**Kick-off: steering servo for 1/14-scale cars**

Our customer supplies chassis parts to a large maker of radio-controlled cars and needs a small digital position servo to steer a 1/14-scale car. It buys 100,000 a year. The maker reopens its prices every year and expects them to fall, so cost that repeats in every unit matters more than tooling. Aim for 4 dollars ex works.

**Output**
- 0.26 N m: a 17 N link push on a 15 mm horn.
- 500 degrees a second, unloaded at 5 V.
- At least 80 degrees each way from centre.
- At most 2.5 degrees of free play at the horn.
- Full torque for 5 s in any minute, small corrections otherwise. A blocked wheel must not burn it out.

**Supply**
- 4.8 to 6 V from the receiver, at no more than 1 A, and 5 W at full torque.
- A 1.5 ms pulse means centre.
- A lead of at least 200 mm, with a three-way receiver plug for 0.64 mm square pins at 2.54 mm pitch.

**Fit in the car**
- The body drops through a tray opening of 38 x 18 mm, with 23 mm of depth below the tray's face and 53 mm between the end walls above it.
- Four screws on 42.6 x 8.2 mm hold a 2 mm flange. Their rubber bushings need 4.3 mm holes, open outward through 2.7 mm slots.
- The output axis lies 8.2 mm from the middle of that pattern, toward the lead. Its tip stands 13.4 mm above the tray's face.
- The existing horn has a 25-tooth, 5.9 mm spline and a 3 mm thread-forming screw.
- Mass: 25 g at most, lead included.

**Environment**
- Dust, grit and damp air, 0 to 40 °C.

Processes and suppliers are open.

---

**What the link asks of the output**

The full load is 0.26 N m, and the speed of 500 degrees a second is 83 rpm. The two never come together, so a small motor will do. The link also pushes sideways. With 17 N at the spline's tip, the output needs two bearings well apart, and neither may be the position sensor.

**A motor within 1 A**

I choose a brushed motor, 12 mm across and 15 long. It runs at 15,000 rpm on 5 V and stalls at 3.3 mN m and 1.28 A. A brushless one would last longer, but needs a three-phase driver in every unit, and the 4 dollars rule that out.

With drag, I expect 13,800 rpm, and 13,800 / 83 gives a ratio of 166. If the train passes 75%, full torque takes 0.26 / (166 x 0.75) = 2.1 mN m, or 0.86 A. A ratio of 120 would take 2.9 mN m and 1.14 A, over the receiver's limit. A ratio of 200 would turn the horn at only 414 degrees a second.

The bridge driver limits the motor to 0.94 A, which gives 0.29 N m at the horn. A thermistor at the can lowers that limit from 65 °C, to a quarter at 80 °C, for the blocked wheel.

Straight from 6 V, 0.86 A would be 5.2 W, over the 5 W allowed. The controller must therefore read the supply through two resistors and, above 5 V, shorten the driver's pulses so that the motor gets 5 V on average. This isn't in the design yet. Full torque would then take 4.3 W in the motor's circuit.

**166 to 1 in a 16 mm body**

Three meshes would need 5.5 to 1 each. After a 12-tooth pinion of module 0.5, the last wheel would be 33 mm across, against an 18 mm opening. Four meshes work: 8:39, 9:40, 9:33 and 12:25. The output wheel is then 13.5 mm over its teeth, in a chamber just under 14 mm wide. That sets the width of the case.

The train runs back and forth between two pins. The first and third gears share the middle pin, 9.4 mm from the output. The second gear's wheel is 12.4 mm across, so it can hardly leave the centreline, and its axis falls 0.25 mm from the motor's. A hood on the deck therefore arches over the motor pinion and carries the outer pin. The second gear is a bell over that hood. The hood is open toward the first wheel, which drops past it with 0.1 mm to spare.

**Teeth and pins**

At the current limit the last mesh carries 0.29 N m / 6.35 mm = 46 N. Cut steel gears would take harder knocks, but each would be machined, every year, in every unit. I mould the four gears in glass-filled nylon, PA6-GF30 with PTFE, and run them greased. The teeth grow from module 0.3 and 0.8 mm of face at the motor to 0.5 and 3.5 mm at the output. They have 25 degree flanks and fully rounded roots. I estimate 48 MPa at the worst root, or 64 with all the load on one tip; the damp material breaks at about 110. Neither figure counts the notch or fatigue, so the teeth's life has yet to be worked out, and the faces widened if it falls short. Only the motor pinion is brass: it must grip the shaft by a press fit, with a mere 0.44 mm between its bore and its tooth roots.

The 46 N acts 4.35 mm above the middle pin's seat and 5.6 mm below the cover. That alone bends the 1.2 mm pin with 113 N mm, or about 660 MPa, so both pins are bought hardened dowels. A 1.5 mm pin would thin the first pinion's wall from 0.49 to 0.34 mm.

**Keeping the link's push off the sensor**

A potentiometer of 220 degrees sits under the deck on the output axis. A magnet and sensor chip would not wear, but cost more. The potentiometer's shaft passes freely through a hollow post of the deck, and the output gear runs on the outside of that post. Above, the gear runs in a sintered bronze bush in the top cover. The bush takes 17 x 13.2 / 7.6 = 30 N from the link, or 3.3 MPa on 6 x 1.5 mm. A 6 mm ball bearing would be about twice as thick and dearer.

A lug on the gear meets two ribs of the cover at 95 degrees, inside the sensor's 110 each way. A teardrop boss, 0.45 mm high, thickens the roof: it leaves 0.8 mm over the bush and 0.75 mm over the middle pin's socket.

**Board and wires**

The motor nearly fills the depth of the case, so a board under it would deepen the servo. Under the potentiometer, 12 mm stand free. The board lies there, 18.2 x 14 mm, pressed against four ribs through a foam pad. Three folded wires run to the potentiometer and two to the motor's tabs. The flat lead leaves through a soft grommet, trapped in the lower seam.

**Three mouldings for the case**

At this volume the case is injection moulded, in the same base compound as the gears, so that centres and teeth grow alike with heat and damp. Aluminium would shed heat better, but needs machining in every unit. The deck separates the gears from the motor and board, and each room must open for assembly, which makes three parts. Walls are 0.9 mm, with 0.55 degrees of draft.

The top cover centres on the deck's edge with 0.02 mm a side, because it carries the bush and steadies both pins. Gears have 0.04 mm of play on their pins and the output 0.07 mm in its bush. Such fits need mould pins lapped to size after the first shots. That is tooling cost, paid once.

**Putting it together**

The potentiometer goes under the deck and takes two washer-head screws. Board, pad, lead and grommet follow from below, then the motor with its pinion, glued and clocked on two pegs, and the bottom cover. From above come the two pins, then the first, second, output and third gears, in that order because the wheels overlap. The top cover brings its bush. Four 1.4 x 20 screws from below clamp all three case parts, and the label goes on last. The same screws open it for new gears; the glued motor stays.

**Check against the memo**

- Torque: 0.29 N m by calculation at the current limit, even on 4.8 V. To be tested, as it rests on the assumed 75%.
- Speed: 500 degrees a second by calculation, with no margin. A slow motor would miss it, so the winding or ratio must gain some. To be tested.
- Travel: met, 90 degrees each way against 80.
- Free play: about 2.2 degrees estimated at nominal sizes, but missed at the edge of tolerance: an output axis 0.05 mm too far out adds 2 x 0.05 x tan 27° / 6.35 mm, or nearly 0.5 degrees. Its zone must shrink. To be tested with all the scatter.
- Duty: 2.9 W for 5 s is 14.5 J, about 4 °C averaged over a 7.5 g motor. Winding heat and the blocked wheel are to be tested.
- Current: 0.94 A at the nominal limit plus about 0.01 A for the controller, against 1 A. Whether the limit's scatter stays within the last 5% is to be worked out and tested.
- Power: missed on 6 V as drawn, at 6 V x 0.87 A = 5.2 W. With the 5 V limit, full torque takes 5 V x 0.86 A for the motor and 6 V x 0.01 A for the controller, 4.4 W in all; at the current limit it is 4.8 W. The 5 V limit must be added, and is to be tested with the controller's software.
- Pulse: to be tested, once the controller's software is written.
- Lead and plug: met, about 230 mm against 200, with three sockets at 2.54 mm.
- Tray: met. The body is 34.8 x 16.1 mm at its widest, and 35.7 mm long over the grommet, for 38 x 18; it is 20.5 mm deep, for 23, and 48 mm over the ears, for 53.
- Flange, output position and spline: met, as given, with a 2.5 mm pilot for the horn's 3 mm screw.
- Mass: 22 g estimated, to be weighed.
- Dust, damp and temperature: to be tested. Joints are stepped, but the output has no seal, and the servo is not waterproof. If grit gets in, the top cover needs a seal there.
- Cost: not costed; quotes must show whether 4 dollars is reached. The brushed motor, potentiometer, moulded gears and plain bearings serve it.

Weak spots still open: a hard knock on the horn can strip a nylon tooth, so the customer must say whether the steering has a servo saver. With the axes spread by load and scatter, the second mesh has an estimated contact ratio of only 1.02. At the edge of its tolerance a pin seat is 0.025 mm loose, though the pin stays shut in. With both parts at their limits, the play on the post falls to zero. The bands on centres, seats and post must tighten before release.

design.py (build123d, millimetres) builds the pieces and their assembly, and ends with product, the parts list, where each made piece names the folder of its shop programs. Its other words: bodies: what moves as one, the first standing still; joins: how the copies of a body hold; joints: a tree, each at 0 in the pose drawn; couples: gears, screws, belts and cables; cables: drawn only; order: each copy with the way it comes from, and how far; show: about six seconds of the product at work; yearly: how many are made in a year; spec: the ratings, loads, sizes and flows of such a product; drives: what moves each axis; tools: tool points with their payload; tolerances: datums, sizes and fits that matter, by piece. Part 1 of 2:

FILE: design.py
"""Digital steering servo for radio-controlled cars: brushed motor, four spur meshes, potentiometer feedback."""

import math
from collections import namedtuple

from build123d import *


# Case. Its three parts share one datum: the middle of the bottom face.
LENGTH, WIDTH, HEIGHT = 34.5, 15.8, 29.4  # length and width at the upper seam
CORNER_R, EDGE_CHAMFER, END_BEVEL = 1.2, 0.8, 2
LOWER_SEAM, UPPER_SEAM = 2.2, 16.8
DRAFT = 0.55
WALL, RIB, INNER_R = 0.9, 0.8, 0.3
FLOOR_Z, DECK_UNDER, DECK_Z, CEILING_Z = 1, 16.6, 17.4, 28.3
LIP_HEIGHT, LIP_PLAY, LEAD_IN = 0.7, 0.05, 0.3
DIMPLE_D, DIMPLE_DEPTH, DIMPLE_PIP_D = 2.7, 0.3, 1

# Fits, for conditioned nylon. Case and gears are of one compound, so their centres and teeth grow alike with heat and damp. The moulds'
# pins are lapped to size after the first shots, and hold bores, journals and centres to the bands below
BORE_BAND, JOURNAL_BAND = 0.035, 0.04  # plus or minus on a diameter
DATUM_ZONE, CENTRE_ZONE = 0.09, 0.105  # diameter of the zone that an axis lies in: the middle pin's seat, and the others from it
PIN_FIT, JOURNAL_FIT, PILOT_FIT = 0.04, 0.07, 0.02  # play on a diameter: gears on their pins, the output in its bush, the motor's boss
POST_FIT = 0.08  # the output on the deck's post, where both faces are moulded
SPIGOT_PLAY, SLIP = 0.02, 0.12  # a side: the top cover on the deck, and what only passes through
END_FLOAT, GAP = 0.2, 0.3  # play along an axis, and room between wheels that pass

# Mounting ears
EAR_SPAN, EAR_Z, EAR_THICK, EAR_R, EAR_FILLETS = 48, 20.5, 2, 1.4, (0.3, 0.5)
MOUNT_PITCH, MOUNT_D, MOUNT_THROAT = (42.6, 8.2), 4.3, 2.7

# Teardrop boss, and the label in its raised frame
BOSS_R, BOSS_TIP_R, BOSS_TIP_X, BOSS_HEIGHT = 6.6, 3.5, 1.4, 0.45
FRAME_SIZE, FRAME_WIDTH, FRAME_HEIGHT, FRAME_R = (8.7, 13.3), 0.5, 0.35, 1.1
LABEL_X, LABEL_SIZE, LABEL_THICK, LABEL_R = 9.7, (7.4, 12), 0.2, 1.2

# Case screws
SCREW_PITCH, SCREW_D, SCREW_HEAD_D, SCREW_HEAD_H, SCREW_SEAT_Z = (31.6, 13), 1.4, 2.4, 0.85, 1
SCREW_LENGTH, SCREW_CLEAR_D, SCREW_PILOT_D, SCREW_PILOT_DEPTH, COLUMN_R = 20, 1.6, 1.25, 10, 1.6

# Axes
OUTPUT_X = -8.2
OUTPUT_CENTRES, TRAIN_CENTRES, MOTOR_CENTRES = 9.4, 7.35, 7.1  # each from the middle pin
MIDDLE_X = OUTPUT_X + OUTPUT_CENTRES
OUTER_X, MOTOR_X = MIDDLE_X + TRAIN_CENTRES, MIDDLE_X + MOTOR_CENTRES
TRAVEL, STOP_ANGLE, HORN_R = 90, 95, 15

# Gear train, 166 : 1, from the motor to the output. Shift, extra tooth thickness and addendum are shares of the module.
# Backlash is 0.04, 0.04, 0.035 and 0.03; with the bearings' play the spline has 2.2 degrees of free travel.
# Contact ratios are 1.30, 1.29, 1.29 and 1.24, and 1.02 or more with the centres opened under load by their play and scatter.
# At the driver's current limit, 0.29 N m, the roots bear up to 48 MPa, or 64 with the whole load on one tip (nominal, without
# the notch); damp PA6-GF30 breaks at 110
Teeth = namedtuple("Teeth", "module count shift extra addendum")
MOTOR_PINION, FIRST_WHEEL = Teeth(0.3, 8, 0.3, 0, 0.9), Teeth(0.3, 39, -0.05, -0.2, 1)  # module 0.3 is the finest hob
FIRST_PINION, SECOND_WHEEL = Teeth(0.3, 9, 0.45, 0, 0.85), Teeth(0.3, 40, -0.35, -0.23, 1)
SECOND_PINION, THIRD_WHEEL = Teeth(0.35, 9, 0.4, -0.1, 0.85), Teeth(0.35, 33, -0.3, -0.09, 1)
THIRD_PINION, OUTPUT_WHEEL = Teeth(0.5, 12, 0.35, -0.1, 0.9), Teeth(0.5, 25, 0.05, -0.04, 0.9)
PRESSURE_ANGLE, DEDENDUM = 25, 1.25

# Heights in the gear chamber
FIRST_FACE, SECOND_FACE, THIRD_FACE, OUTPUT_FACE = 0.8, 1.2, 3.25, 3.5
FIRST_Z, GEAR_TOP = 17.6, 27.35
SECOND_Z = FIRST_Z + FIRST_FACE + GAP
THIRD_Z = SECOND_Z + SECOND_FACE + GAP
THIRD_WHEEL_Z = THIRD_Z + OUTPUT_FACE + GAP
SOCKET_Z = GEAR_TOP + END_FLOAT
THRUST_D, GATE_RING_R, GATE_PIP_D = 2.9, 2.7, 1
BELL_R, BELL_TOP, BELL_WALL = 3.5, 23.7, 0.95

# Pockets that sink the pin gates under the first, second and output gear, so that their stubs clear what passes below
GATE_POCKET_D, GATE_POCKET_DRAFT, GATE_POCKET_FILLET = 1.5, 10, 0.25
FIRST_GATE_SINK, SECOND_GATE_SINK, OUTPUT_GATE_SINK = 0.35, 0.4, 0.3
SECOND_GATE_R, OUTPUT_GATE_R = 4.1, 2.75

# Gear pins, pressed into blind seats of the deck and steadied by the top cover, and the hood that carries the outer one over the motor pinion
PIN_D, PIN_PRESS, PIN_LEAD_IN = 1.2, 0.01, 0.15
GEAR_BORE = PIN_D + PIN_FIT
MIDDLE_PIN_Z, MIDDLE_PIN_LENGTH = 14.9, 14
OUTER_PIN_Z, OUTER_PIN_LENGTH = 20.4, 8
HOOD_R, HOOD_ROOM_R, HOOD_CHAMFER, HOOD_UNDER, HOOD_TOP, HOOD_BOSS_TOP = 2.6, 1.8, 0.5, 18.9, 19.7, 22
HOOD_PASS = 0.1  # between the hood's open side and the first wheel, which drops past it

# Output bush, with a straight knurl that bites into its seat. It is sized over 6, as the journal can be no thinner than the spline
BUSH_BORE, BUSH_D, BUSH_LENGTH, BUSH_PRESS, BUSH_CHAMFER, BUSH_LAND = 6.03, 9.4, 1.5, 0.1, 0.15, 0.25
KNURL_COUNT, KNURL_R, KNURL_DEPTH = 18, 2, 0.08

# Output gear, with a 25-tooth 5.9 mm servo-horn spline (Futaba pattern); its diameters hold at half its length
SPLINE_TEETH, SPLINE_D, SPLINE_ROOT_D, SPLINE_LENGTH, SPLINE_TOP = 25, 5.9, 5.3, 3.5, 33.9
SPLINE_TAPER, SPLINE_FACE_D, SPLINE_BEVEL, SPLINE_OPENING_D, HORN_HOLE_D = 0.1, 4.8, 30, 6.4, 2.5
HORN_HOLE_DEPTH, HUB_D, JOURNAL_D = 6.5, 6.4, BUSH_BORE - JOURNAL_FIT
OUTPUT_Z, OUTPUT_WHEEL_Z, OUTPUT_WEB, OUTPUT_RIM_D = 19, THIRD_Z, 1.5, 8.7
LUG_R, LUG_WIDTH, LUG_HEIGHT = 5.5, 2.2, 2.6
STOP_R, STOP_THICK, STOP_BRACE = 4.8, 1.2, 3.3
POST_BORE, POST_TOP = 4.4, 22.3  # lower journal, on a post of the deck
POST_D = POST_BORE - POST_FIT
KEY_RIB_R, KEY_RIB_PITCH, KEY_RELIEF, KEY_CRUSH = 0.25, 1.4, 0.15, 0.05  # two ribs that crush on the flat of the potentiometer's shaft

# Motor. Its boss centres it, two pegs of the deck in its face holes take its torque, and a ring of the bottom cover backs it up
MOTOR_D, MOTOR_LENGTH, MOTOR_BOSS_D, MOTOR_BOSS_H, MOTOR_REAR_BOSS_H = 12, 15, 4, 0.6, 0.3
MOTOR_SHAFT_D, MOTOR_SHAFT_OUT, MOTOR_SHAFT_FIT = 1, 2.1, 0.02
MOTOR_HOLE_D, MOTOR_HOLE_PITCH, PEG_D, PEG_HEIGHT = 1.4, 8, 1.3, 0.7
MOTOR_TAB_Y, MOTOR_TAB_Z, MOTOR_TAB_REACH = 2.2, 2.4, 6.7
PINION_Z, PINION_FACE, PINION_BORE, PINION_LEAD_IN = 17.3, 1.4, 0.95, 0.12
CRADLE_Z, GLUE_GAP, BACKSTOP_R, BACKSTOP_GAP = 8.5, 0.03, 5, 0.1

# Potentiometer, clamped by a washer-head screw on each side
POT_SIZE, POT_THICK, POT_SHAFT_D, POT_FLAT, POT_SHAFT_TOP = 9, 3.6, 2.5, 0.65, 25.7
POT_Z = DECK_UNDER - POT_THICK
POT_LEG_X, POT_LEG_PITCH, POT_LEG_Z = OUTPUT_X - 2.5, 2, 11.8
POT_SCREW_PITCH, POT_SCREW_D, POT_SCREW_LENGTH, POT_SCREW_HEAD_D, POT_PILOT_D = 11.9, 1.4, 3, 4.2, 1.2
POT_SCREW_X = [OUTPUT_X + side * POT_SCREW_PITCH / 2 for side in (-1, 1)]
POT_RIB_PITCH, POT_NIP = 4.4, 0.1  # the screws' bosses are short by the nip, so that the heads clamp the body

# Control board, the places of its wire pads, and the foam pad through which the bottom cover presses it against four ribs
BOARD_X, BOARD_Z, BOARD_SIZE, BOARD_THICK = -7.1, 5.4, (18.2, 14), 0.8
BOARD_REST_X, BOARD_REST_Y = (-12.7, -1.4), 5.9
LEAD_PAD_X, POT_PAD_X, MOTOR_PAD_X, PAD_PITCH = -11.2, -14.6, -0.7, 2
FOAM_X, FOAM_SIZE, FOAM_THICK, FOAM_R, FOAM_SQUEEZE = -6.3, (7, 11), 2, 1, 0.6
STAND_SIZE = (6, 10)

# Grommet and lead
WIRE_D, LEAD_Z = 1.3, 2.4
GROMMET_FLANGE, GROMMET_PROUD, GROMMET_R = (5.4, 2.8), 0.9, 0.7
GROMMET_NECK, GROMMET_INNER_WIDTH = (5.1, 2.45), 6.4
GROMMET_NOTCH = (4.9, 2.2)  # smaller than the neck: the closed case squeezes its wall by a fifth, onto the lead

# Three-way receiver plug, JR pattern: 2.54 mm pitch, for 0.64 mm square pins
PLUG_SIZE, PLUG_PITCH, PLUG_GRIP, PLUG_WINDOW = (14, 7.9, 2.6), 2.54, (4.6, 8.3), (6.8, 10.6)
PLUG_CAVITY, CONTACT_SIZE, CONTACT_START, LATCH_SIZE = 1.8, 1.6, 1.2, (1.7, 1.3)
PLUG_X, PLUG_Y = -2, 16
CORE_D, MOTOR_WIRE_D, FOLD_X, FOLD_R = 0.6, 0.7, -7, 1.9  # wires to the potentiometer and the motor

# The lead's two turns round the case: x, y, z of its middle core, and how far the ribbon is rolled from standing on its brown edge
LEAD_WAY = [
    (-22.5, 0.5, 2.4, -65), (-27.5, 0.6, 2.3, -30), (-30.2, -1.6, 2.4, -15), (-30.8, -4.7, 2.3, -10), (-29.3, -7.9, 2.1, -5), (-25, -10.1, 2, 5),
    (-15.5, -10.5, 2, 10), (-6, -10.6, 2, 10), (3, -10.9, 2, 10), (13.5, -10.7, 2, 10), (19.5, -8.1, 2, 5), (22.5, -3, 2, 0),
    (21.9, 2.7, 2.1, 0), (19.4, 6.9, 2.3, 0), (15.3, 9.1, 2.8, 0), (8.5, 9.3, 4.5, 0), (0, 9.2, 7, 0), (-9, 9.2, 9.5, 0), (-16.5, 8.8, 11, 0),
    (-21.3, 4, 11.2, 0), (-22.2, -2.3, 11.2, -5), (-20.7, -6.5, 11.2, -5), (-17.8, -9.5, 11, 5), (-12.8, -11.3, 10.4, 15), (-3.4, -12.4, 8.4, 18),
    (5.5, -13.1, 6.2, 18), (11.5, -12.9, 5.1, 8), (17, -11.2, 4.2, -8), (22.2, -7.5, 3.7, -15), (25.3, -2.7, 3.6, -10), (25.2, 2.3, 3.4, 0),
    (22.3, 6.7, 2.8, 0), (17, 10.4, 2.3, 0), (11, 13.8, 2, -35), (5.5, 15.6, 1.5, -80),
]

UP = (Align.CENTER, Align.CENTER, Align.MIN)
DOWN = (Align.CENTER, Align.CENTER, Align.MAX)


def level(z):
    return Plane.XY.offset(z)


def lean(z):
    """How far the draft sets the case's sides in at height z. They swell toward the ears and toward the lower seam."""
    widest = EAR_Z if z >= UPPER_SEAM else LOWER_SEAM
    return (abs(z - widest) - abs(UPPER_SEAM - widest)) * math.tan(math.radians(DRAFT))


def plan(z, inset=0.0, column_r=0.0):
    """The case's outline at height z, set in by inset and notched for the four screw columns."""
    back = lean(z) + inset
    with BuildSketch(level(z)) as outline:
        if column_r:
            Rectangle(LENGTH - 2 * back, WIDTH - 2 * back)
            with GridLocations(*SCREW_PITCH, 2, 2):
                Circle(column_r, mode=Mode.SUBTRACT)
        else:
            RectangleRounded(LENGTH - 2 * back, WIDTH - 2 * back, CORNER_R - back)
    return outline.sketch


def polar(radius, angle):
    return radius * math.cos(angle), radius * math.sin(angle)


def tip_radius(teeth):
    return teeth.module * (teeth.count / 2 + teeth.addendum + teeth.shift)


def gear_outline(teeth, z, gap_on_x=False):
    """Involute teeth with fully rounded roots at height z. A tooth lies on +x, or a gap."""
    module, count, shift, extra, _ = teeth
    alpha, pitch = math.radians(PRESSURE_ANGLE), 2 * math.pi / count
    base, tip, root = module * count / 2 * math.cos(alpha), tip_radius(teeth), module * (count / 2 - DEDENDUM + shift)

    def roll(radius):
        return math.acos(min(base / radius, 1))

    def half_angle(radius):
        return (math.pi / 2 + 2 * shift * math.tan(alpha) + extra) / count + math.tan(alpha) - alpha - math.tan(roll(radius)) + roll(radius)

    foot = root
    for _ in range(8):  # the radius at which the root's arc runs into the flank
        gap = pitch / 2 - half_angle(foot)
        foot = (root + foot * math.sin(gap) * math.tan(math.pi / 4 - (roll(foot) + gap) / 2)) / math.cos(gap)
    radii = [foot + (tip - foot) * step / 7 for step in range(8)]
    rising = [polar(r, -half_angle(r)) for r in radii]
    falling = [polar(r, half_angle(r)) for r in reversed(radii)]
    with BuildLine() as tooth:
        Spline(*rising)
        ThreePointArc(rising[-1], (tip, 0), falling[0])
        Spline(*falling)
        ThreePointArc(falling[-1], polar(root, pitch / 2), polar(foot, pitch - half_angle(foot)))
    rim = [edge.rotate(Axis.Z, (k + 0.5 * gap_on_x) * 360 / count) for k in range(count) for edge in tooth.edges()]
    return level(z) * Face(Wire(rim))


def gate_pockets(radius, depth):
    """Three rounded pockets in a ring, for the gates in a gear's underside."""
    with BuildPart() as pockets:
        with BuildSketch():
            with PolarLocations(radius, 3):
                Circle(GATE_POCKET_D / 2)
        extrude(amount=depth, taper=GATE_POCKET_DRAFT)
        fillet(pockets.edges().group_by(Axis.Z)[-1], GATE_POCKET_FILLET)
    return pockets.part


def grommet_section(x, size):
    """A rounded section of the grommet, square to the lead."""
    with BuildSketch(Plane(origin=(x, 0, LEAD_Z), x_dir=(0, 1, 0), z_dir=(1, 0, 0))) as section:
        RectangleRounded(*size, GROMMET_R)
    return section.sketch


def bevel_plane(inset=0.0):
    """The bevel at the label end, facing out of the case."""
    return Plane(origin=(LENGTH / 2 - lean(HEIGHT) - END_BEVEL, 0, HEIGHT), z_dir=(1, 0, 1)).offset(-inset)


END_X = -LENGTH / 2 + lean(LEAD_Z)  # outer face of the wall that the lead passes


def make_top_cover():
    with BuildPart() as chamber:  # gear chamber
        extrude(plan(UPPER_SEAM, WALL), CEILING_Z - UPPER_SEAM, taper=DRAFT)
        with BuildSketch(Plane.YZ):
            with Locations(*[(side * (WIDTH / 2 - WALL), CEILING_Z) for side in (1, -1)]):
                Rectangle(1, 1, rotation=45)
        extrude(amount=LENGTH / 2, both=True, mode=Mode.SUBTRACT)
        with BuildSketch(Plane.XZ):
            with Locations((WALL - LENGTH / 2, CEILING_Z)):
                Rectangle(1, 1, rotation=45)
        extrude(amount=WIDTH / 2, both=True, mode=Mode.SUBTRACT)
        split(bisect_by=bevel_plane(WALL), keep=Keep.BOTTOM)
        # Screw columns, bush housing and pin bosses
        with BuildSketch(level(UPPER_SEAM)):
            with GridLocations(*SCREW_PITCH, 2, 2):
                Circle(COLUMN_R)
        extrude(amount=CEILING_Z - UPPER_SEAM, taper=-DRAFT, mode=Mode.SUBTRACT)
        with BuildSketch(level(CEILING_Z)):
            with Locations((OUTPUT_X, 0)):
                Circle(BUSH_D / 2 + WALL)
            with Locations((MIDDLE_X, 0), (OUTER_X, 0)):
                Circle(THRUST_D / 2 + LEAD_IN)
        extrude(amount=SOCKET_Z - CEILING_Z, taper=DRAFT, mode=Mode.SUBTRACT)
        # Two ribs that stop the output gear's lug, each braced from behind
        with BuildSketch(level(CEILING_Z)):
            for side in (1, -1):
                with Locations(Location((OUTPUT_X, 0), side * (180 - STOP_ANGLE))):
                    for size in ((WIDTH / 2, STOP_THICK), (WALL, STOP_BRACE)):
                        with Locations((STOP_R, -side * (LUG_WIDTH + size[1]) / 2)):
                            Rectangle(*size, align=(Align.MIN, Align.CENTER))
        extrude(amount=THIRD_WHEEL_Z - CEILING_Z, taper=DRAFT, mode=Mode.SUBTRACT)

    with BuildPart() as ear_plan:
        with BuildSketch(level(EAR_Z)):
            RectangleRounded(EAR_SPAN, WIDTH - 2 * lean(EAR_Z), EAR_R)
        extrude(amount=HEIGHT, taper=DRAFT)
        mirror(about=level(EAR_Z))

    with BuildPart() as cover:
        # Hood with its chamfered rim and the bevel at the label end
        extrude(plan(EAR_Z), HEIGHT - EAR_Z, taper=DRAFT)
        chamfer(cover.edges().group_by(Axis.Z)[-1], EDGE_CHAMFER)
        bevel = bevel_plane()
        split(bisect_by=bevel, keep=Keep.BOTTOM)
        for side in (1, -1):
            rim = bevel.origin + Vector(0, side * (WIDTH / 2 - lean(HEIGHT) - EDGE_CHAMFER), 0)
            split(bisect_by=Plane(origin=rim, z_dir=bevel.z_dir + Vector(0, side, 0)), keep=Keep.BOTTOM)
        # Skirt down to the seam
        extrude(plan(EAR_Z), UPPER_SEAM - EAR_Z, taper=DRAFT)
        # Ears, blended into the end walls
        with Locations((0, 0, EAR_Z)):
            Box(EAR_SPAN + 2, WIDTH + 2, EAR_THICK, align=UP)
        for z, radius in zip((EAR_Z, EAR_Z + EAR_THICK), EAR_FILLETS):
            ear_face = cover.faces().filter_by(Plane.XY).filter_by_position(Axis.Z, z - 0.1, z + 0.1)[0]
            fillet(ear_face.inner_wires()[0].edges(), radius)
        add(ear_plan.part, mode=Mode.INTERSECT)
        with BuildSketch(level(EAR_Z)):
            with GridLocations(*MOUNT_PITCH, 2, 2):
                Circle(MOUNT_D / 2)
            with GridLocations(EAR_SPAN, MOUNT_PITCH[1], 2, 2):
                Rectangle(EAR_SPAN - MOUNT_PITCH[0], MOUNT_THROAT)
        extrude(amount=EAR_THICK, mode=Mode.SUBTRACT)
        # Teardrop boss, and the frame round the label
        slope = math.acos((BOSS_R - BOSS_TIP_R) / (BOSS_TIP_X - OUTPUT_X))
        with BuildSketch(level(HEIGHT)):
            with BuildLine():
                big = CenterArc((OUTPUT_X, 0), BOSS_R, math.degrees(slope), 360 - 2 * math.degrees(slope))
                small = CenterArc((BOSS_TIP_X, 0), BOSS_TIP_R, -math.degrees(slope), 2 * math.degrees(slope))
                Line(big @ 1, small @ 0)
                Line(small @ 1, big @ 0)
            make_face()
        extrude(amount=BOSS_HEIGHT, taper=3)
        with BuildSketch(level(HEIGHT)):
            with Locations((LABEL_X, 0)):
                RectangleRounded(*FRAME_SIZE, FRAME_R)
                RectangleRounded(*(side - 2 * FRAME_WIDTH for side in FRAME_SIZE), FRAME_R - FRAME_WIDTH, mode=Mode.SUBTRACT)
        extrude(amount=FRAME_HEIGHT, taper=3)
        add(chamber.part, mode=Mode.SUBTRACT)
        # Opening for the spline, and the bush's seat under it
        seat_r = (BUSH_D - BUSH_PRESS) / 2
        with Locations((OUTPUT_X, 0, SOCKET_Z)):
            Cylinder(seat_r, BUSH_LENGTH, align=UP, mode=Mode.SUBTRACT)
            Cone(seat_r + BUSH_PRESS, seat_r, BUSH_CHAMFER, align=UP, mode=Mode.SUBTRACT)
            Cylinder(SPLINE_OPENING_D / 2, HEIGHT, align=UP, mode=Mode.SUBTRACT)
        # Pin sockets and screw pilots, each with a lead-in
        for x, pin_top in ((MIDDLE_X, MIDDLE_PIN_Z + MIDDLE_PIN_LENGTH), (OUTER_X, OUTER_PIN_Z + OUTER_PIN_LENGTH)):
            with Locations((x, 0, SOCKET_Z)):
                Cylinder(PIN_D / 2, pin_top + END_FLOAT - SOCKET_Z, align=UP, mode=Mode.SUBTRACT)
                Cone(PIN_D / 2 + PIN_LEAD_IN, PIN_D / 2, PIN_LEAD_IN, align=UP, mode=Mode.SUBTRACT)
        with Locations((0, 0, UPPER_SEAM)), GridLocations(*SCREW_PITCH, 2, 2):
            Cone(SCREW_PILOT_D / 2, SCREW_PILOT_D / 2 - SCREW_PILOT_DEPTH * math.tan(math.radians(DRAFT)), SCREW_PILOT_DEPTH, align=UP, mode=Mode.SUBTRACT)
            Cone(SCREW_CLEAR_D / 2, SCREW_PILOT_D / 2 - 0.05, LEAD_IN, align=UP, mode=Mode.SUBTRACT)
    return cover.part


def make_middle_case():
    ledge_z = DECK_UNDER - LIP_HEIGHT
    cradle_r, pilot_r, seat_r = MOTOR_D / 2 + GLUE_GAP, (MOTOR_BOSS_D + PILOT_FIT) / 2, (PIN_D - PIN_PRESS) / 2
    with BuildPart() as room:  # motor and electronics bay
        extrude(plan(LOWER_SEAM, WALL, COLUMN_R), ledge_z - LOWER_SEAM, taper=DRAFT)
        chamfer(room.edges().group_by(Axis.Z)[-1], INNER_R)
        extrude(plan(ledge_z, 2 * WALL, COLUMN_R + WALL), LIP_HEIGHT, taper=DRAFT)
        # Curved partition and two ribs that cradle the motor, with a lead-in
        with BuildSketch(level(DECK_UNDER)):
            with Locations((MOTOR_X, 0)):
                Circle(cradle_r + WALL)
                with Locations((-cradle_r / 2, 0)):
                    Rectangle(MOTOR_D, WIDTH, align=(Align.MAX, Align.CENTER), mode=Mode.INTERSECT)
                    Rectangle(WALL, WIDTH, align=(Align.MAX, Align.CENTER))
                for side in (1, -1):
                    Rectangle(MOTOR_D - 2, WALL, rotation=side * 41, align=(Align.MIN, Align.CENTER))
                Circle(cradle_r, mode=Mode.SUBTRACT)
        extrude(amount=CRADLE_Z - DECK_UNDER, taper=DRAFT, mode=Mode.SUBTRACT)
        with Locations((MOTOR_X, 0, CRADLE_Z)):
            Cone(cradle_r + WALL / 2, cradle_r, WALL, align=UP)
        # Pegs that clock the motor
        with Locations((MOTOR_X, 0, DECK_UNDER)), GridLocations(0, MOTOR_HOLE_PITCH, 1, 2):
            Cone(PEG_D / 2 - PIN_LEAD_IN, PEG_D / 2, PEG_HEIGHT, align=DOWN, mode=Mode.SUBTRACT)
        # Bosses for the potentiometer's screws. A thin rib ties one to the end wall; the other runs on to the partition and holds the middle pin
        with BuildSketch(level(DECK_UNDER)):
            for x, end, width in zip(POT_SCREW_X, (-LENGTH / 2, MOTOR_X - cradle_r - WALL / 2), (0.6 * WALL, 2 * POT_SCREW_D)):
                with Locations((x, 0)):
                    Circle(POT_SCREW_D)
                with Locations(((x + end) / 2, 0)):
                    Rectangle(abs(end - x), width)
        extrude(amount=POT_NIP - POT_THICK, taper=DRAFT, mode=Mode.SUBTRACT)
        # Ribs that close on the potentiometer, with a lead-in; that the board lies against; and that keep the board off the motor
        for places, reach, bottom in (
            ([OUTPUT_X + side * POT_RIB_PITCH / 2 for side in (1, -1)], POT_SIZE / 2, POT_Z + 1),
            (BOARD_REST_X, BOARD_REST_Y, BOARD_Z + BOARD_THICK),
            ([BOARD_X + (BOARD_SIZE[0] + WALL) / 2 + SLIP], BOARD_REST_Y, BOARD_Z - GAP),
        ):
            with BuildSketch(level(DECK_UNDER)):
                with Locations(*[(x, side * (reach + WIDTH / 2) / 2) for x in places for side in (1, -1)]):
                    Rectangle(WALL, WIDTH / 2 - reach)
            extrude(amount=bottom - DECK_UNDER, taper=DRAFT, mode=Mode.SUBTRACT)
        with BuildSketch(level(POT_Z + 1)):
            with Locations((OUTPUT_X, 0)):
                Rectangle(POT_RIB_PITCH + 3 * WALL, POT_SIZE + 2 * LEAD_IN)
        extrude(amount=2 * LEAD_IN, taper=30)

    with BuildPart() as hood:
        with Locations((OUTER_X, 0, DECK_Z)):
            Cylinder(HOOD_R, HOOD_TOP - DECK_Z, align=UP)
        chamfer(hood.edges().group_by(Axis.Z)[-1], HOOD_CHAMFER)
        with BuildSketch(level(HOOD_TOP)):
            with Locations((OUTER_X, 0)):
                Circle(THRUST_D / 2)
        extrude(amount=HOOD_BOSS_TOP - HOOD_TOP, taper=DRAFT)
        split(bisect_by=Plane(origin=(MIDDLE_X + tip_radius(FIRST_WHEEL) + HOOD_PASS, 0, HOOD_UNDER), z_dir=(1, 0, -math.tan(math.radians(DRAFT)))))
        with Locations((MOTOR_X, 0, DECK_Z)):
            Cylinder(HOOD_ROOM_R, HOOD_UNDER - DECK_Z, align=UP, mode=Mode.SUBTRACT)

    with BuildPart() as case:
        extrude(plan(LOWER_SEAM), UPPER_SEAM - LOWER_SEAM, taper=DRAFT)
        # Gear deck: its edge is the spigot for the top cover
        extrude(plan(UPPER_SEAM, WALL + SPIGOT_PLAY, COLUMN_R + LIP_PLAY), DECK_Z - UPPER_SEAM, taper=10)
        add(room.part, mode=Mode.SUBTRACT)
        # Ribbed post, the output gear's lower journal
        with Locations((OUTPUT_X, 0, DECK_Z)):
            Cylinder(POST_D / 2, POST_TOP - DECK_Z, align=UP)
        chamfer(case.edges().group_by(Axis.Z)[-1], 0.2)
        with BuildSketch(level(DECK_Z)):
            with Locations((OUTPUT_X, 0)), PolarLocations(0, 3, start_angle=90, angular_range=270):
                Rectangle(WIDTH / 2 - WALL - GAP, RIB, align=(Align.MIN, Align.CENTER))
        extrude(amount=OUTPUT_Z - GAP - DECK_Z, taper=DRAFT)
        # Thrust pad for the first gear
        with Locations((MIDDLE_X, 0, DECK_Z)):
            Cylinder(THRUST_D / 2, FIRST_Z - DECK_Z, align=UP)
        # Pilot for the motor's boss, and the hood over its pinion, open toward the first gear, with the outer pin's boss on top
        with Locations((MOTOR_X, 0, DECK_UNDER)):
            Cylinder(pilot_r, DECK_Z - DECK_UNDER, align=UP, mode=Mode.SUBTRACT)
            Cone(pilot_r + LEAD_IN, pilot_r, PIN_LEAD_IN, align=UP, mode=Mode.SUBTRACT)
        add(hood.part)
        # Holes: potentiometer shaft, pin seats, potentiometer screws, case screws
        with Locations((OUTPUT_X, 0, DECK_UNDER)):
            Cylinder(POT_SHAFT_D / 2 + SLIP, POST_TOP - DECK_UNDER, align=UP, mode=Mode.SUBTRACT)
            Cone(POT_SHAFT_D / 2 + SLIP + LEAD_IN, POT_SHAFT_D / 2 + SLIP, LEAD_IN, align=UP, mode=Mode.SUBTRACT)
        for x, bottom, top in ((MIDDLE_X, MIDDLE_PIN_Z, FIRST_Z), (OUTER_X, OUTER_PIN_Z, HOOD_BOSS_TOP)):
            with Locations((x, 0, top)):
                Cylinder(seat_r, top - bottom, align=DOWN, mode=Mode.SUBTRACT)
                Cone(seat_r, seat_r + PIN_LEAD_IN, PIN_LEAD_IN, align=DOWN, mode=Mode.SUBTRACT)
        with Locations(*[(x, 0, POT_Z + POT_NIP) for x in POT_SCREW_X]):
            Cylinder(POT_PILOT_D / 2, POT_THICK - POT_NIP, align=UP, mode=Mode.SUBTRACT)
            Cone(POT_SCREW_D / 2 + 0.05, POT_PILOT_D / 2, PIN_LEAD_IN, align=UP, mode=Mode.SUBTRACT)
        with Locations((0, 0, LOWER_SEAM)), GridLocations(*SCREW_PITCH, 2, 2):
            Cylinder(SCREW_CLEAR_D / 2, UPPER_SEAM - LOWER_SEAM, align=UP, mode=Mode.SUBTRACT)
        # Upper part of the grommet's notch
        extrude(grommet_section(END_X - LEAD_IN, GROMMET_NOTCH), 2 * WALL, mode=Mode.SUBTRACT)
    return case.part


def make_bottom_cover():
    with BuildPart() as tray:
        extrude(plan(FLOOR_Z, WALL + RIB - LIP_PLAY, COLUMN_R + RIB), LOWER_SEAM + LIP_HEIGHT - FLOOR_Z)
        fillet([*tray.edges().filter_by(Axis.Z), *tray.edges().group_by(Axis.Z)[0]], INNER_R)

    with BuildPart() as cover:
        extrude(plan(LOWER_SEAM), -LOWER_SEAM, taper=DRAFT)
        chamfer(cover.edges().group_by(Axis.Z)[0], EDGE_CHAMFER)
        # Lip that enters the middle case, and the tray inside it
        extrude(plan(LOWER_SEAM, WALL + LIP_PLAY, COLUMN_R + LIP_PLAY), LIP_HEIGHT, taper=5)
        add(tray.part, mode=Mode.SUBTRACT)
        # Ring under the motor, which keeps it on its pilot and pegs
        with BuildSketch(level(FLOOR_Z)):
            with Locations((MOTOR_X, 0)):
                Circle(BACKSTOP_R)
                Circle(BACKSTOP_R - RIB, mode=Mode.SUBTRACT)
        extrude(amount=DECK_UNDER - MOTOR_LENGTH - BACKSTOP_GAP - FLOOR_Z, taper=5)
        # Stand that presses into the board's foam pad
        with BuildSketch(level(FLOOR_Z)):
            with Locations((FOAM_X, 0)):
                RectangleRounded(*STAND_SIZE, WALL + INNER_R)
                RectangleRounded(*(side - 2 * WALL for side in STAND_SIZE), INNER_R, mode=Mode.SUBTRACT)
        extrude(amount=BOARD_Z - FOAM_THICK + FOAM_SQUEEZE - FLOOR_Z, taper=1)
        # Lower part of the grommet's notch, and room for its inner flange
        extrude(grommet_section(END_X - LEAD_IN, GROMMET_NOTCH), 2 * WALL, mode=Mode.SUBTRACT)
        with Locations((END_X + WALL, 0, FLOOR_Z)):
            Box(2 * WALL, GROMMET_INNER_WIDTH + 0.2, LOWER_SEAM, align=(Align.MIN, Align.CENTER, Align.MIN), mode=Mode.SUBTRACT)
        # Open corner seats for the screw heads
        seat = SCREW_HEAD_D + 0.3
        with BuildSketch():
            with GridLocations(SCREW_PITCH[0] + seat, SCREW_PITCH[1] + seat, 2, 2):
                RectangleRounded(2 * seat, 2 * seat, seat / 2)
        extrude(amount=SCREW_SEAT_Z, mode=Mode.SUBTRACT)
        with GridLocations(*SCREW_PITCH, 2, 2):
            Cylinder(SCREW_CLEAR_D / 2, LOWER_SEAM, align=UP, mode=Mode.SUBTRACT)
        # Sunk ring in the middle of the base, with a pad behind it
        with Locations((0, 0, FLOOR_Z)):
            Cone(DIMPLE_D / 2 + WALL, DIMPLE_D / 2, DIMPLE_DEPTH, align=UP)
        Cone(DIMPLE_D / 2, DIMPLE_D / 2 - 0.15, DIMPLE_DEPTH, align=UP, mode=Mode.SUBTRACT)
        Cone(DIMPLE_PIP_D / 2, DIMPLE_PIP_D / 2 + 0.05, DIMPLE_DEPTH, align=UP)
    return cover.part


def make_label():
    with BuildPart() as label:
        with BuildSketch():
            RectangleRounded(*LABEL_SIZE, LABEL_R)
        extrude(amount=LABEL_THICK)
    return label.part


def make_board_pad():
    with BuildPart() as pad:
        with BuildSketch():
            RectangleRounded(*FOAM_SIZE, FOAM_R)
        extrude(amount=FOAM_THICK)
    return pad.part


def pot_key(z, flat):
    """A D section of the potentiometer shaft's diameter at height z, with its flat so far from the axis."""
    with BuildSketch(level(z)) as key:
        Circle(POT_SHAFT_D / 2)
        with Locations((flat, 0)):
            Rectangle(POT_SHAFT_D, POT_SHAFT_D, align=(Align.MIN, Align.CENTER), mode=Mode.SUBTRACT)
    return key.sketch


def make_output_gear():
    wheel_z, post_top, shoulder, top = (z - OUTPUT_Z for z in (OUTPUT_WHEEL_Z, POST_TOP, GEAR_TOP, SPLINE_TOP))
    web = wheel_z + OUTPUT_FACE - OUTPUT_WEB
    with BuildPart() as spline:
        step = 2 * math.pi / SPLINE_TEETH
        flanks = ((SPLINE_ROOT_D, -0.42), (SPLINE_D, -0.12), (SPLINE_D, 0.12), (SPLINE_ROOT_D, 0.42))
        for z, narrower in ((top - SPLINE_LENGTH, -SPLINE_TAPER / 2), (top, SPLINE_TAPER / 2)):
            with BuildSketch(level(z)):
                Polygon(*[polar((d - narrower) / 2, (k + share) * step) for k in range(SPLINE_TEETH) for d, share in flanks], align=None)
        loft(ruled=True)
        with Locations((0, 0, top)):
            Cone(SPLINE_FACE_D / 2 + SPLINE_LENGTH / math.tan(math.radians(SPLINE_BEVEL)), SPLINE_FACE_D / 2, SPLINE_LENGTH, align=DOWN, mode=Mode.INTERSECT)

    with BuildPart() as socket:
        depth = POT_SHAFT_TOP + GAP - POST_TOP
        extrude(pot_key(post_top, POT_FLAT + KEY_RELIEF), depth)
        with Locations((POT_FLAT - KEY_CRUSH + KEY_RIB_R, 0, post_top)), GridLocations(0, KEY_RIB_PITCH, 1, 2):
            Cylinder(KEY_RIB_R, depth, align=UP, mode=Mode.SUBTRACT)
        with Locations((0, 0, post_top)):
            Cone(POT_SHAFT_D / 2 + LEAD_IN, POT_FLAT, POT_SHAFT_D / 2 + LEAD_IN - POT_FLAT, align=UP)

    with BuildPart() as gear:
        # Wheel
        extrude(gear_outline(OUTPUT_WHEEL, wheel_z), OUTPUT_FACE)
        # Skirt, hub with its thrust shoulder, and journal
        with BuildSketch(Plane.XZ):
            Polygon((0, 0), (HUB_D / 2 - 0.05, 0), (HUB_D / 2, wheel_z), (HUB_D / 2 + 0.04, wheel_z + OUTPUT_FACE), (HUB_D / 2, shoulder), (JOURNAL_D / 2, shoulder),
                    (JOURNAL_D / 2, top - SPLINE_LENGTH), (0, top - SPLINE_LENGTH), align=None)
        revolve(axis=Axis.Z)
        add(spline.part)
        # Groove that cores the wheel from below
        with BuildSketch(Plane.XZ) as groove:
            Polygon((HUB_D / 2, wheel_z), (OUTPUT_RIM_D / 2, wheel_z), (OUTPUT_RIM_D / 2 - 0.05, web), (HUB_D / 2 + 0.05, web), align=None)
            fillet(groove.vertices().group_by(Axis.Y)[-1], WALL / 2)
        revolve(axis=Axis.Z, mode=Mode.SUBTRACT)
        # Stop lug
        with BuildSketch(level(wheel_z + OUTPUT_FACE)):
            Rectangle(LUG_R, LUG_WIDTH, align=(Align.MAX, Align.CENTER))
        extrude(amount=LUG_HEIGHT, taper=DRAFT)
        # Bore for the deck's post, and the keyed socket: straight and deeper than the shaft, so that only the post sets the gear's height
        Cylinder(POST_BORE / 2, post_top, align=UP, mode=Mode.SUBTRACT)
        Cone(POST_BORE / 2 + 0.2, POST_BORE / 2, LEAD_IN, align=UP, mode=Mode.SUBTRACT)
        add(socket.part, mode=Mode.SUBTRACT)
        # Gate pockets in the skirt's end
        add(gate_pockets(OUTPUT_GATE_R, OUTPUT_GATE_SINK), mode=Mode.SUBTRACT)
        # Pilot for the horn screw, with its edge broken
        with Locations((0, 0, top)):
            Cone(HORN_HOLE_D / 2 - 0.07, HORN_HOLE_D / 2, HORN_HOLE_DEPTH, align=DOWN, mode=Mode.SUBTRACT)
            Cone(HORN_HOLE_D / 2 - PIN_LEAD_IN, HORN_HOLE_D / 2 + PIN_LEAD_IN, LEAD_IN, align=DOWN, mode=Mode.SUBTRACT)
    return gear.part


def make_first_gear():
    top = THIRD_Z - FIRST_Z
    with BuildPart() as gear:
        extrude(gear_outline(FIRST_WHEEL, 0), FIRST_FACE)
        extrude(gear_outline(FIRST_PINION, FIRST_FACE), top - FIRST_FACE)
        add(gate_pockets(GATE_RING_R, FIRST_GATE_SINK), mode=Mode.SUBTRACT)
        Cylinder(GEAR_BORE / 2, top, align=UP, mode=Mode.SUBTRACT)
        Cone(GEAR_BORE / 2 + 0.15, GEAR_BORE / 2, LEAD_IN, align=UP, mode=Mode.SUBTRACT)
    return gear.part


def make_second_gear():
    hood, seat, bell, top = (z - SECOND_Z for z in (HOOD_TOP, HOOD_BOSS_TOP, BELL_TOP, GEAR_TOP))
    with BuildPart() as gear:
        extrude(gear_outline(SECOND_WHEEL, 0, gap_on_x=True), SECOND_FACE)
        add(gate_pockets(SECOND_GATE_R, SECOND_GATE_SINK), mode=Mode.SUBTRACT)
        # Bell that covers the deck's hood and lifts the pinion to the third gear's wheel
        with Locations((0, 0, SECOND_FACE)):
            Cone(BELL_R, BELL_R - 0.05, bell - SECOND_FACE, align=UP)
        extrude(gear_outline(SECOND_PINION, bell), top - bell)
        with BuildSketch(Plane.XZ) as hollow:
            Polygon((0, 0), (HOOD_R + GAP, 0), (HOOD_R + GAP - 0.05, hood - HOOD_CHAMFER), (BELL_R - BELL_WALL, hood), (BELL_R - BELL_WALL - 0.05, seat),
                    (GEAR_BORE / 2 + 0.15, seat), (GEAR_BORE / 2, seat + LEAD_IN), (GEAR_BORE / 2, top), (0, top), align=None)
            fillet(hollow.vertices().filter_by_position(Axis.Y, seat - 0.1, seat + 0.1).sort_by(Axis.X)[-1], WALL / 2)
        revolve(axis=Axis.Z, mode=Mode.SUBTRACT)
    return gear.part


def make_third_gear():
    wheel_z, top = THIRD_WHEEL_Z - THIRD_Z, GEAR_TOP - THIRD_Z
    with BuildPart() as gear:
        extrude(gear_outline(THIRD_PINION, 0, gap_on_x=True), wheel_z)
        extrude(gear_outline(THIRD_WHEEL, wheel_z), THIRD_FACE)
        # Thrust hub, and three pips for the gates
        Cylinder(THRUST_D / 2, top, align=UP)
        with Locations((0, 0, top)), PolarLocations(GATE_RING_R, 3):
            Cylinder(GATE_PIP_D / 2, THIRD_FACE / 2, align=DOWN)
        Cylinder(GEAR_BORE / 2, top, align=UP, mode=Mode.SUBTRACT)
        Cone(GEAR_BORE / 2 + 0.15, GEAR_BORE / 2, LEAD_IN, align=UP, mode=Mode.SUBTRACT)
    return gear.part


def make_motor_pinion():
    with BuildPart() as pinion:
        extrude(gear_outline(MOTOR_PINION, 0, gap_on_x=True), PINION_FACE)
        Cylinder(PINION_BORE / 2, PINION_FACE, align=UP, mode=Mode.SUBTRACT)
        Cone(PINION_BORE / 2 + PINION_LEAD_IN, PINION_BORE / 2, PINION_LEAD_IN, align=UP, mode=Mode.SUBTRACT)
    return pinion.part


def knurl_outline(z):
    """The bush's rim at height z."""
    with BuildSketch(level(z)) as rim:
        Circle(BUSH_D / 2)
        with PolarLocations(BUSH_D / 2 - KNURL_DEPTH + KNURL_R, KNURL_COUNT):
            Circle(KNURL_R, mode=Mode.SUBTRACT)
    return rim.sketch


def make_output_bush():
    with BuildPart() as bush:
        Cylinder(BUSH_D / 2 - BUSH_LAND, BUSH_LENGTH, align=UP)
        chamfer(bush.edges().filter_by(GeomType.CIRCLE), BUSH_CHAMFER)
        # Each chamfer ends in a flat land, so that the punches have no feather edge
        extrude(knurl_outline(BUSH_CHAMFER), BUSH_LENGTH - 2 * BUSH_CHAMFER)
        Cylinder(BUSH_BORE / 2, BUSH_LENGTH, align=UP, mode=Mode.SUBTRACT)
    return bush.part


def make_grommet():
    with BuildPart() as grommet:
        extrude(grommet_section(0, GROMMET_FLANGE), -GROMMET_PROUD)
        fillet(grommet.edges().group_by(Axis.X)[0], 0.2)
        # Neck and inner flange
        extrude(grommet_section(0, GROMMET_NECK), WALL)
        extrude(grommet_section(WALL, (GROMMET_INNER_WIDTH, GROMMET_FLANGE[1])), RIB)
        with BuildSketch(Plane.YZ):
            with Locations((0, LEAD_Z)):
                SlotOverall(3 * WIRE_D, WIRE_D)
        extrude(amount=2 * WALL, both=True, mode=Mode.SUBTRACT)
    return grommet.part


def pan_screw(d, length, head_d, head_h, washer_d=0.0):
    """A cross-recessed thread-forming screw; its shank points down from the face that bears on the work."""
    with BuildPart() as screw:
        Cylinder(head_d / 2, head_h, align=UP)
        fillet(screw.edges().group_by(Axis.Z)[-1], head_h / 2)
        if washer_d:
            Cylinder(washer_d / 2, head_h / 2 - 0.05, align=UP)
        Cylinder(d / 2, length, align=DOWN)
        chamfer(screw.edges().group_by(Axis.Z)[0], d / 5)
        for plane in (Plane.XZ, Plane.YZ):
            with BuildSketch(plane):
                Polygon((-0.32 * head_d, head_h), (-0.15, 0.1), (0.15, 0.1), (0.32 * head_d, head_h), align=None)
            extrude(amount=0.18, both=True, mode=Mode.SUBTRACT)
    return screw.part


def make_case_screw():
    return pan_screw(SCREW_D, SCREW_LENGTH, SCREW_HEAD_D, SCREW_HEAD_H)


def make_sensor_screw():
    return pan_screw(POT_SCREW_D, POT_SCREW_LENGTH, SCREW_HEAD_D, 1.1, POT_SCREW_HEAD_D)


def dowel(length):
    with BuildPart() as pin:
        Cylinder(PIN_D / 2, length, align=UP)
        chamfer(pin.edges().filter_by(GeomType.CIRCLE), 0.12)
    return pin.part


def make_middle_pin():
    return dowel(MIDDLE_PIN_LENGTH)


def make_outer_pin():
    return dowel(OUTER_PIN_LENGTH)


def make_motor_can():
    with BuildPart() as can:
        Cylinder(MOTOR_D / 2, MOTOR_LENGTH, align=DOWN)
        fillet(can.edges().filter_by(GeomType.CIRCLE), 0.4)
        Cylinder(MOTOR_BOSS_D / 2, MOTOR_BOSS_H, align=UP)
        with Locations((0, 0, -MOTOR_LENGTH)):
            Cylinder(MOTOR_BOSS_D / 2, MOTOR_REAR_BOSS_H, align=DOWN)
        with GridLocations(0, MOTOR_HOLE_PITCH, 1, 2):
            Cylinder(MOTOR_HOLE_D / 2, PEG_HEIGHT + 0.1, align=DOWN, mode=Mode.SUBTRACT)
        # Solder tabs of the brushes
        with Locations(*[(0, side * MOTOR_TAB_Y, MOTOR_TAB_Z - DECK_UNDER) for side in (1, -1)]):
            Box(MOTOR_TAB_REACH, 1, 0.3, align=(Align.MAX, Align.CENTER, Align.CENTER))
        # Room for the armature and its shaft
        with Locations((0, 0, -1)):
            Cylinder(MOTOR_D / 2 - 1.8, MOTOR_LENGTH - 3, align=DOWN, mode=Mode.SUBTRACT)
        with Locations((0, 0, -MOTOR_LENGTH)):
            Cylinder((MOTOR_SHAFT_D + MOTOR_SHAFT_FIT) / 2, MOTOR_LENGTH + MOTOR_BOSS_H, align=UP, mode=Mode.SUBTRACT)
    return can.part


def make_motor_rotor():
    with BuildPart() as rotor:
        with Locations((0, 0, -MOTOR_LENGTH)):
            Cylinder(MOTOR_SHAFT_D / 2, MOTOR_LENGTH + MOTOR_SHAFT_OUT, align=UP)
        chamfer(rotor.edges().group_by(Axis.Z)[-1], 0.12)
        with Locations((0, 0, -1.05)):
            Cylinder(1.5, MOTOR_LENGTH - 3.1, align=DOWN)
        with Locations((0, 0, -2)):
            Cylinder(MOTOR_D / 2 - 2, MOTOR_LENGTH - 7, align=DOWN)
    return rotor.part


def make_potentiometer_body():
    with BuildPart() as body:
        with BuildSketch():
            RectangleRounded(POT_SIZE, POT_SIZE, 1)
        extrude(amount=POT_THICK)
        # Three solder legs toward the board
        with Locations((POT_LEG_X - OUTPUT_X, 0)), GridLocations(0, POT_LEG_PITCH, 1, 3):
            Box(0.3, 0.8, POT_Z - POT_LEG_Z, align=DOWN)
        # Room for the wiper and its shaft
        with Locations((0, 0, 1)):
            Cylinder(POT_SIZE / 2 - 1, POT_THICK - 2, align=UP, mode=Mode.SUBTRACT)
            Cylinder(POT_SHAFT_D / 2 + 0.025, POT_THICK, align=UP, mode=Mode.SUBTRACT)
    return body.part


def make_potentiometer_shaft():
    flat_z = POST_TOP - LEAD_IN - POT_Z
    with BuildPart() as shaft:
        with Locations((0, 0, 1.05)):
            Cylinder(POT_SIZE / 2 - 1.2, POT_THICK - 2.1, align=UP)
            Cylinder(POT_SHAFT_D / 2, flat_z - 1.05, align=UP)
        extrude(pot_key(flat_z, POT_FLAT), POT_SHAFT_TOP - POT_Z - flat_z)
        chamfer(shaft.edges().group_by(Axis.Z)[-1], LEAD_IN)
    return shaft.part


BOARD_NOTCH = (2.2, 2.3)  # clears the screw columns
PAD_HOLE = 0.7

WIRE_PADS = {
    "lead": [(LEAD_PAD_X, k * PAD_PITCH) for k in (-1, 0, 1)],
    "sensor": [(POT_PAD_X, k * PAD_PITCH) for k in (-1, 0, 1)],
    "motor": [(MOTOR_PAD_X, k * MOTOR_TAB_Y) for k in (-1, 1)],
}


def board_outline():
    with BuildSketch() as outline:
        Rectangle(*BOARD_SIZE)
        with Locations(*[(-BOARD_SIZE[0] / 2, side * BOARD_SIZE[1] / 2) for side in (1, -1)]):
            Rectangle(2 * BOARD_NOTCH[0], 2 * BOARD_NOTCH[1], mode=Mode.SUBTRACT)
        fillet(outline.vertices(), 0.6)
    return outline.sketch


def make_control_board():
    with BuildPart() as board:
        extrude(board_outline(), BOARD_THICK)
        with Locations(*[(x - BOARD_X, y) for pads in WIRE_PADS.values() for x, y in pads]):
            Cylinder(PAD_HOLE / 2, BOARD_THICK, align=UP, mode=Mode.SUBTRACT)
    return board.part


def make_plug_housing():
    length, width, height = PLUG_SIZE
    start = (Align.MIN, Align.CENTER, Align.CENTER)
    with BuildPart() as housing:
        Box(length, width, height, align=(Align.MIN, Align.CENTER, Align.MIN))
        chamfer(housing.edges().filter_by(Axis.X).group_by(Axis.Z)[0], 0.5)  # keys the plug in its socket
        Box(*PLUG_GRIP, height, align=(Align.MIN, Align.CENTER, Align.MIN))
        # Window across the top. Its side walls and dividers step down where the latch fingers end
        for x, depth in ((PLUG_WINDOW[0], 0.2), (PLUG_WINDOW[0] + LATCH_SIZE[0], 0.6)):
            with Locations((x, 0, height)):
                Box(PLUG_WINDOW[1] - x, width, depth, align=(Align.MIN, Align.CENTER, Align.MAX), mode=Mode.SUBTRACT)
        with Locations((0, 0, height / 2)), GridLocations(0, PLUG_PITCH, 1, 3):
            Box(length - 0.7, PLUG_CAVITY, PLUG_CAVITY, align=start, mode=Mode.SUBTRACT)
            Box(length, 0.9, 0.9, align=start, mode=Mode.SUBTRACT)
        # A latch finger over each contact, free on both sides
        with Locations((PLUG_WINDOW[0], 0, height)), GridLocations(0, PLUG_PITCH, 1, 3):
            Box(LATCH_SIZE[0], PLUG_CAVITY, 0.6, align=(Align.MIN, Align.CENTER, Align.MAX), mode=Mode.SUBTRACT)
            Box(*LATCH_SIZE, 0.6, align=(Align.MIN, Align.CENTER, Align.MAX))
    return housing.part


def make_plug_contact():
    start = (Align.MIN, Align.CENTER, Align.CENTER)
    socket_x, end = PLUG_WINDOW[0] + LATCH_SIZE[0] + 0.05 - CONTACT_START, PLUG_SIZE[0] - 0.7 - CONTACT_START
    with BuildPart() as contact:
        # Spine, insulation crimp, core crimp and the box that takes the pin
        with Locations((0, 0, -PLUG_CAVITY / 2)):
            Box(end, 1, 0.3, align=(Align.MIN, Align.CENTER, Align.MIN))
        with BuildSketch(Plane.YZ):
            Circle(PLUG_CAVITY / 2 - 0.05)
        extrude(amount=1.4)
        with Locations((2.2, 0, -0.25)):
            Box(2, 1.2, 1, align=start)
        with Locations((socket_x, 0, 0)):
            Box(end - socket_x, CONTACT_SIZE, PLUG_CAVITY - 0.1, align=start)
            Box(end - socket_x, 0.64, 0.64, align=start, mode=Mode.SUBTRACT)
        with BuildSketch(Plane.YZ):
            Circle(WIRE_D / 2)
        extrude(amount=2.2, mode=Mode.SUBTRACT)
    return contact.part


def lead_core(k):
    """The way of one core from its pad to its contact: k is -1 for orange, 0 for red and 1 for brown."""
    pad_x, pad_y = WIRE_PADS["lead"][k + 1]
    middle = [Vector(END_X - GROMMET_PROUD, 0, LEAD_Z), *(Vector(row[:3]) for row in LEAD_WAY), Vector(PLUG_X, PLUG_Y, PLUG_SIZE[2] / 2)]
    way = [((pad_x, pad_y, BOARD_Z), (-0.45, 0, -1))]
    way += [((x, k * WIRE_D, LEAD_Z), (-1, 0, 0)) for x in (END_X + WALL + RIB, END_X - GROMMET_PROUD)]
    for before, here, after, row in zip(middle, middle[1:], middle[2:], LEAD_WAY):
        ahead = ((here - before).normalized() / (here - before).length + (after - here).normalized() / (after - here).length).normalized()
        left = Vector(0, 0, 1).cross(ahead).normalized()
        across = left * math.sin(math.radians(row[3])) - ahead.cross(left) * math.cos(math.radians(row[3]))
        way.append((here + across * k * WIRE_D, ahead))
    way += [((x, PLUG_Y + k * PLUG_PITCH, PLUG_SIZE[2] / 2), (-1, 0, 0)) for x in (PLUG_X, PLUG_X - CONTACT_START - 2.2)]
    return [["case", list(point), list(heading)] for point, heading in way]


def sensor_wire(pad_x, y):
    """From a leg of the potentiometer to its pad, folded once: the slack lets it be soldered outside the case."""
    upper, lower = POT_LEG_Z + CORE_D / 2, POT_LEG_Z + CORE_D / 2 - 2 * FOLD_R
    way = [((POT_LEG_X, y, upper), (1, 0, 0)), ((FOLD_X, y, upper), (1, 0, 0)), ((FOLD_X + FOLD_R, y, upper - FOLD_R), (0, 0, -1)),
           ((FOLD_X, y, lower), (-1, 0, 0)), ((pad_x + FOLD_R, y, lower), (-1, 0, 0)), ((pad_x, y, BOARD_Z + BOARD_THICK), (0, 0, -1))]
    return [["case", list(point), list(heading)] for point, heading in way]


if __name__ == "__main__":
    plug_place = Location((PLUG_X, PLUG_Y, 0), (0, 0, 180))
    case_screw, sensor_screw, plug_contact = make_case_screw(), make_sensor_screw(), make_plug_contact()
    assembly = Compound(children=[
        Location() * make_middle_case(),  # Middle case-1
        Location() * make_top_cover(),  # Top cover-1
        Location() * make_bottom_cover(),  # Bottom cover-1
        *[place * Location((0, 0, SCREW_SEAT_Z), (180, 0, 0)) * case_screw for place in GridLocations(*SCREW_PITCH, 2, 2).locations],  # Case screw
        Location((LABEL_X, 0, HEIGHT)) * make_label(),  # Label-1
        Location((OUTPUT_X, 0, OUTPUT_Z)) * make_output_gear(),  # Output gear-1
        Location((OUTPUT_X, 0, SOCKET_Z)) * make_output_bush(),  # Output bush-1
        Location((MIDDLE_X, 0, THIRD_Z)) * make_third_gear(),  # Third gear-1
        Location((OUTER_X, 0, SECOND_Z)) * make_second_gear(),  # Second gear-1
        Location((MIDDLE_X, 0, FIRST_Z)) * make_first_gear(),  # First gear-1
        Location((MIDDLE_X, 0, MIDDLE_PIN_Z)) * make_middle_pin(),  # Middle pin-1
        Location((OUTER_X, 0, OUTER_PIN_Z)) * make_outer_pin(),  # Outer pin-1
        Location((MOTOR_X, 0, PINION_Z)) * make_motor_pinion(),  # Motor pinion-1
        Location((MOTOR_X, 0, DECK_UNDER)) * make_motor_can(),  # Motor can-1
        Location((MOTOR_X, 0, DECK_UNDER)) * make_motor_rotor(),  # Motor rotor-1
        Location((OUTPUT_X, 0, POT_Z)) * make_potentiometer_body(),  # Potentiometer body-1
        Location((OUTPUT_X, 0, POT_Z)) * make_potentiometer_shaft(),  # Potentiometer shaft-1
        *[Location((x, 0, POT_Z), (180, 0, 0)) * sensor_screw for x in POT_SCREW_X],  # Sensor screw
        Location((BOARD_X, 0, BOARD_Z)) * make_control_board(),  # Control board-1
        Location((FOAM_X, 0, BOARD_Z - FOAM_THICK)) * make_board_pad(),  # Board pad-1
        Location((END_X, 0, 0)) * make_grommet(),  # Grommet-1
        plug_place * make_plug_housing(),  # Plug housing-1
        *[plug_place * Location((CONTACT_START, k * PLUG_PITCH, PLUG_SIZE[2] / 2)) * plug_contact for k in (-1, 0, 1)],  # Plug contact
    ])

BLACK = "#1e1e20 plastic"
MOTOR = "brushed DC motor 12 x 15, 5 V 15000 rpm 0.13 A, stall 1.28 A 3.3 mNm, knurled 1 mm shaft"
POT = "servo potentiometer 5k, 220 degrees, 2.5 mm D shaft"
PLUG = "JR servo plug, 3 crimped sockets at 2.54 mm, 3 A"
SEAM_POINT, ON_CENTRE = [0, (WALL - WIDTH) / 2, UPPER_SEAM], {"position": CENTRE_ZONE}


def band(x, d, z, either_way):
    """A size tolerance on the bore or journal of diameter d about the axis at x, at height z."""
    return {"at": [x + d / 2, 0, z], "size": [-either_way, either_way]}


product = {
    "name": "Digital RC steering servo",
    "yearly": 100000,
    "pieces": {
        "Top cover": {"folder": "top_cover", "material": "PA6-GF30", "finish": BLACK},
        "Middle case": {"folder": "middle_case", "material": "PA6-GF30", "finish": BLACK},
        "Bottom cover": {"folder": "bottom_cover", "material": "PA6-GF30", "finish": BLACK},
        "Label": {"folder": "label", "material": "PET", "finish": "#e8323c plastic"},
        # The four glass-filled gears run greased, in a compound with PTFE
        "Output gear": {"folder": "output_gear", "material": "PA6-GF30", "finish": "#141416 plastic"},
        "Third gear": {"folder": "third_gear", "material": "PA6-GF30", "finish": "#141416 plastic"},
        "Second gear": {"folder": "second_gear", "material": "PA6-GF30", "finish": "#ece8dc plastic"},
        "First gear": {"folder": "first_gear", "material": "PA6-GF30", "finish": "#ece8dc plastic"},
        "Motor pinion": {"folder": "motor_pinion", "material": "brass C360", "finish": "brass"},
        "Output bush": {"folder": "output_bush", "material": "sintered bronze", "finish": "bronze"},
        "Grommet": {"folder": "grommet", "material": "TPE", "finish": "black rubber"},
        "Board pad": {"folder": "board_pad", "material": "foam", "finish": "dark grey foam"},
        "Control board": {"folder": "control_board", "material": "FR4", "finish": "green plastic"},
        "Middle pin": {"bought": "hardened and ground dowel pin 1.2 x 14, 60 HRC", "material": "bearing steel 100Cr6", "finish": "steel", "grams": 0.12},
        "Outer pin": {"bought": "hardened and ground dowel pin 1.2 x 8, 60 HRC", "material": "bearing steel 100Cr6", "finish": "steel", "grams": 0.07},
        "Case screw": {"bought": "cross-recessed pan head screw for plastics 1.4 x 20", "material": "steel", "finish": "blackened steel", "grams": 0.26,
                       "threads": [{"male": True, "d": SCREW_D, "pitch": -0.45, "from": [0, 0, 8 - SCREW_LENGTH], "to": [0, 0, -SCREW_LENGTH]}]},
        "Sensor screw": {"bought": "cross-recessed washer head screw for plastics 1.4 x 3", "material": "steel", "finish": "zinc steel", "grams": 0.1,
                         "threads": [{"male": True, "d": POT_SCREW_D, "pitch": -0.45, "from": [0, 0, 0], "to": [0, 0, -POT_SCREW_LENGTH]}]},
        "Motor can": {"bought": MOTOR, "material": "steel", "finish": "zinc steel", "grams": 5.5},
        "Motor rotor": {"bought": MOTOR, "material": "steel", "finish": "steel", "grams": 2},
        "Potentiometer body": {"bought": POT, "material": "PBT-GF30", "finish": "black plastic", "grams": 0.7},
        "Potentiometer shaft": {"bought": POT, "material": "PBT-GF30", "finish": "black plastic", "grams": 0.2},
        "Plug housing": {"bought": PLUG, "material": "PA6", "finish": "black plastic", "grams": 0.2},
        "Plug contact": {"bought": PLUG, "material": "phosphor bronze", "finish": "gold", "grams": 0.06},
    },
    "tolerances": {  # the gear train's seats and journals
        "Middle case": {"datums": [SEAM_POINT, [MIDDLE_X + PIN_D / 2, 0, MIDDLE_PIN_Z + PIN_D], [OUTPUT_X + POST_D / 2, 0, OUTPUT_WHEEL_Z]], "features": [
            band(MIDDLE_X, PIN_D - PIN_PRESS, MIDDLE_PIN_Z + PIN_D, BORE_BAND) | {"position": DATUM_ZONE},
            band(OUTER_X, PIN_D - PIN_PRESS, OUTER_PIN_Z + PIN_D, BORE_BAND) | ON_CENTRE,
            band(MOTOR_X, MOTOR_BOSS_D + PILOT_FIT, DECK_UNDER + MOTOR_BOSS_H, JOURNAL_BAND) | ON_CENTRE,
            band(OUTPUT_X, POST_D, OUTPUT_WHEEL_Z, JOURNAL_BAND) | ON_CENTRE,
        ]},
        "Top cover": {"datums": [SEAM_POINT, [MIDDLE_X + PIN_D / 2, 0, SOCKET_Z + 2 * LEAD_IN], [OUTPUT_X + (BUSH_D - BUSH_PRESS) / 2, 0, CEILING_Z]], "features": [
            band(MIDDLE_X, PIN_D, SOCKET_Z + 2 * LEAD_IN, BORE_BAND),
            band(OUTER_X, PIN_D, SOCKET_Z + 2 * LEAD_IN, BORE_BAND) | ON_CENTRE,
            {"at": [OUTPUT_X + (BUSH_D - BUSH_PRESS) / 2, 0, CEILING_Z]} | ON_CENTRE,
        ]},
        "Output gear": {"features": [band(0, JOURNAL_D, CEILING_Z - OUTPUT_Z, JOURNAL_BAND), band(0, POST_BORE, OUTPUT_WHEEL_Z - OUTPUT_Z, JOURNAL_BAND)]},
        "Third gear": {"features": [band(0, GEAR_BORE, OUTPUT_FACE, BORE_BAND)]},
        "Second gear": {"features": [band(0, GEAR_BORE, BELL_TOP - SECOND_Z, BORE_BAND)]},
        "First gear": {"features": [band(0, GEAR_BORE, FIRST_FACE, BORE_BAND)]},
    },
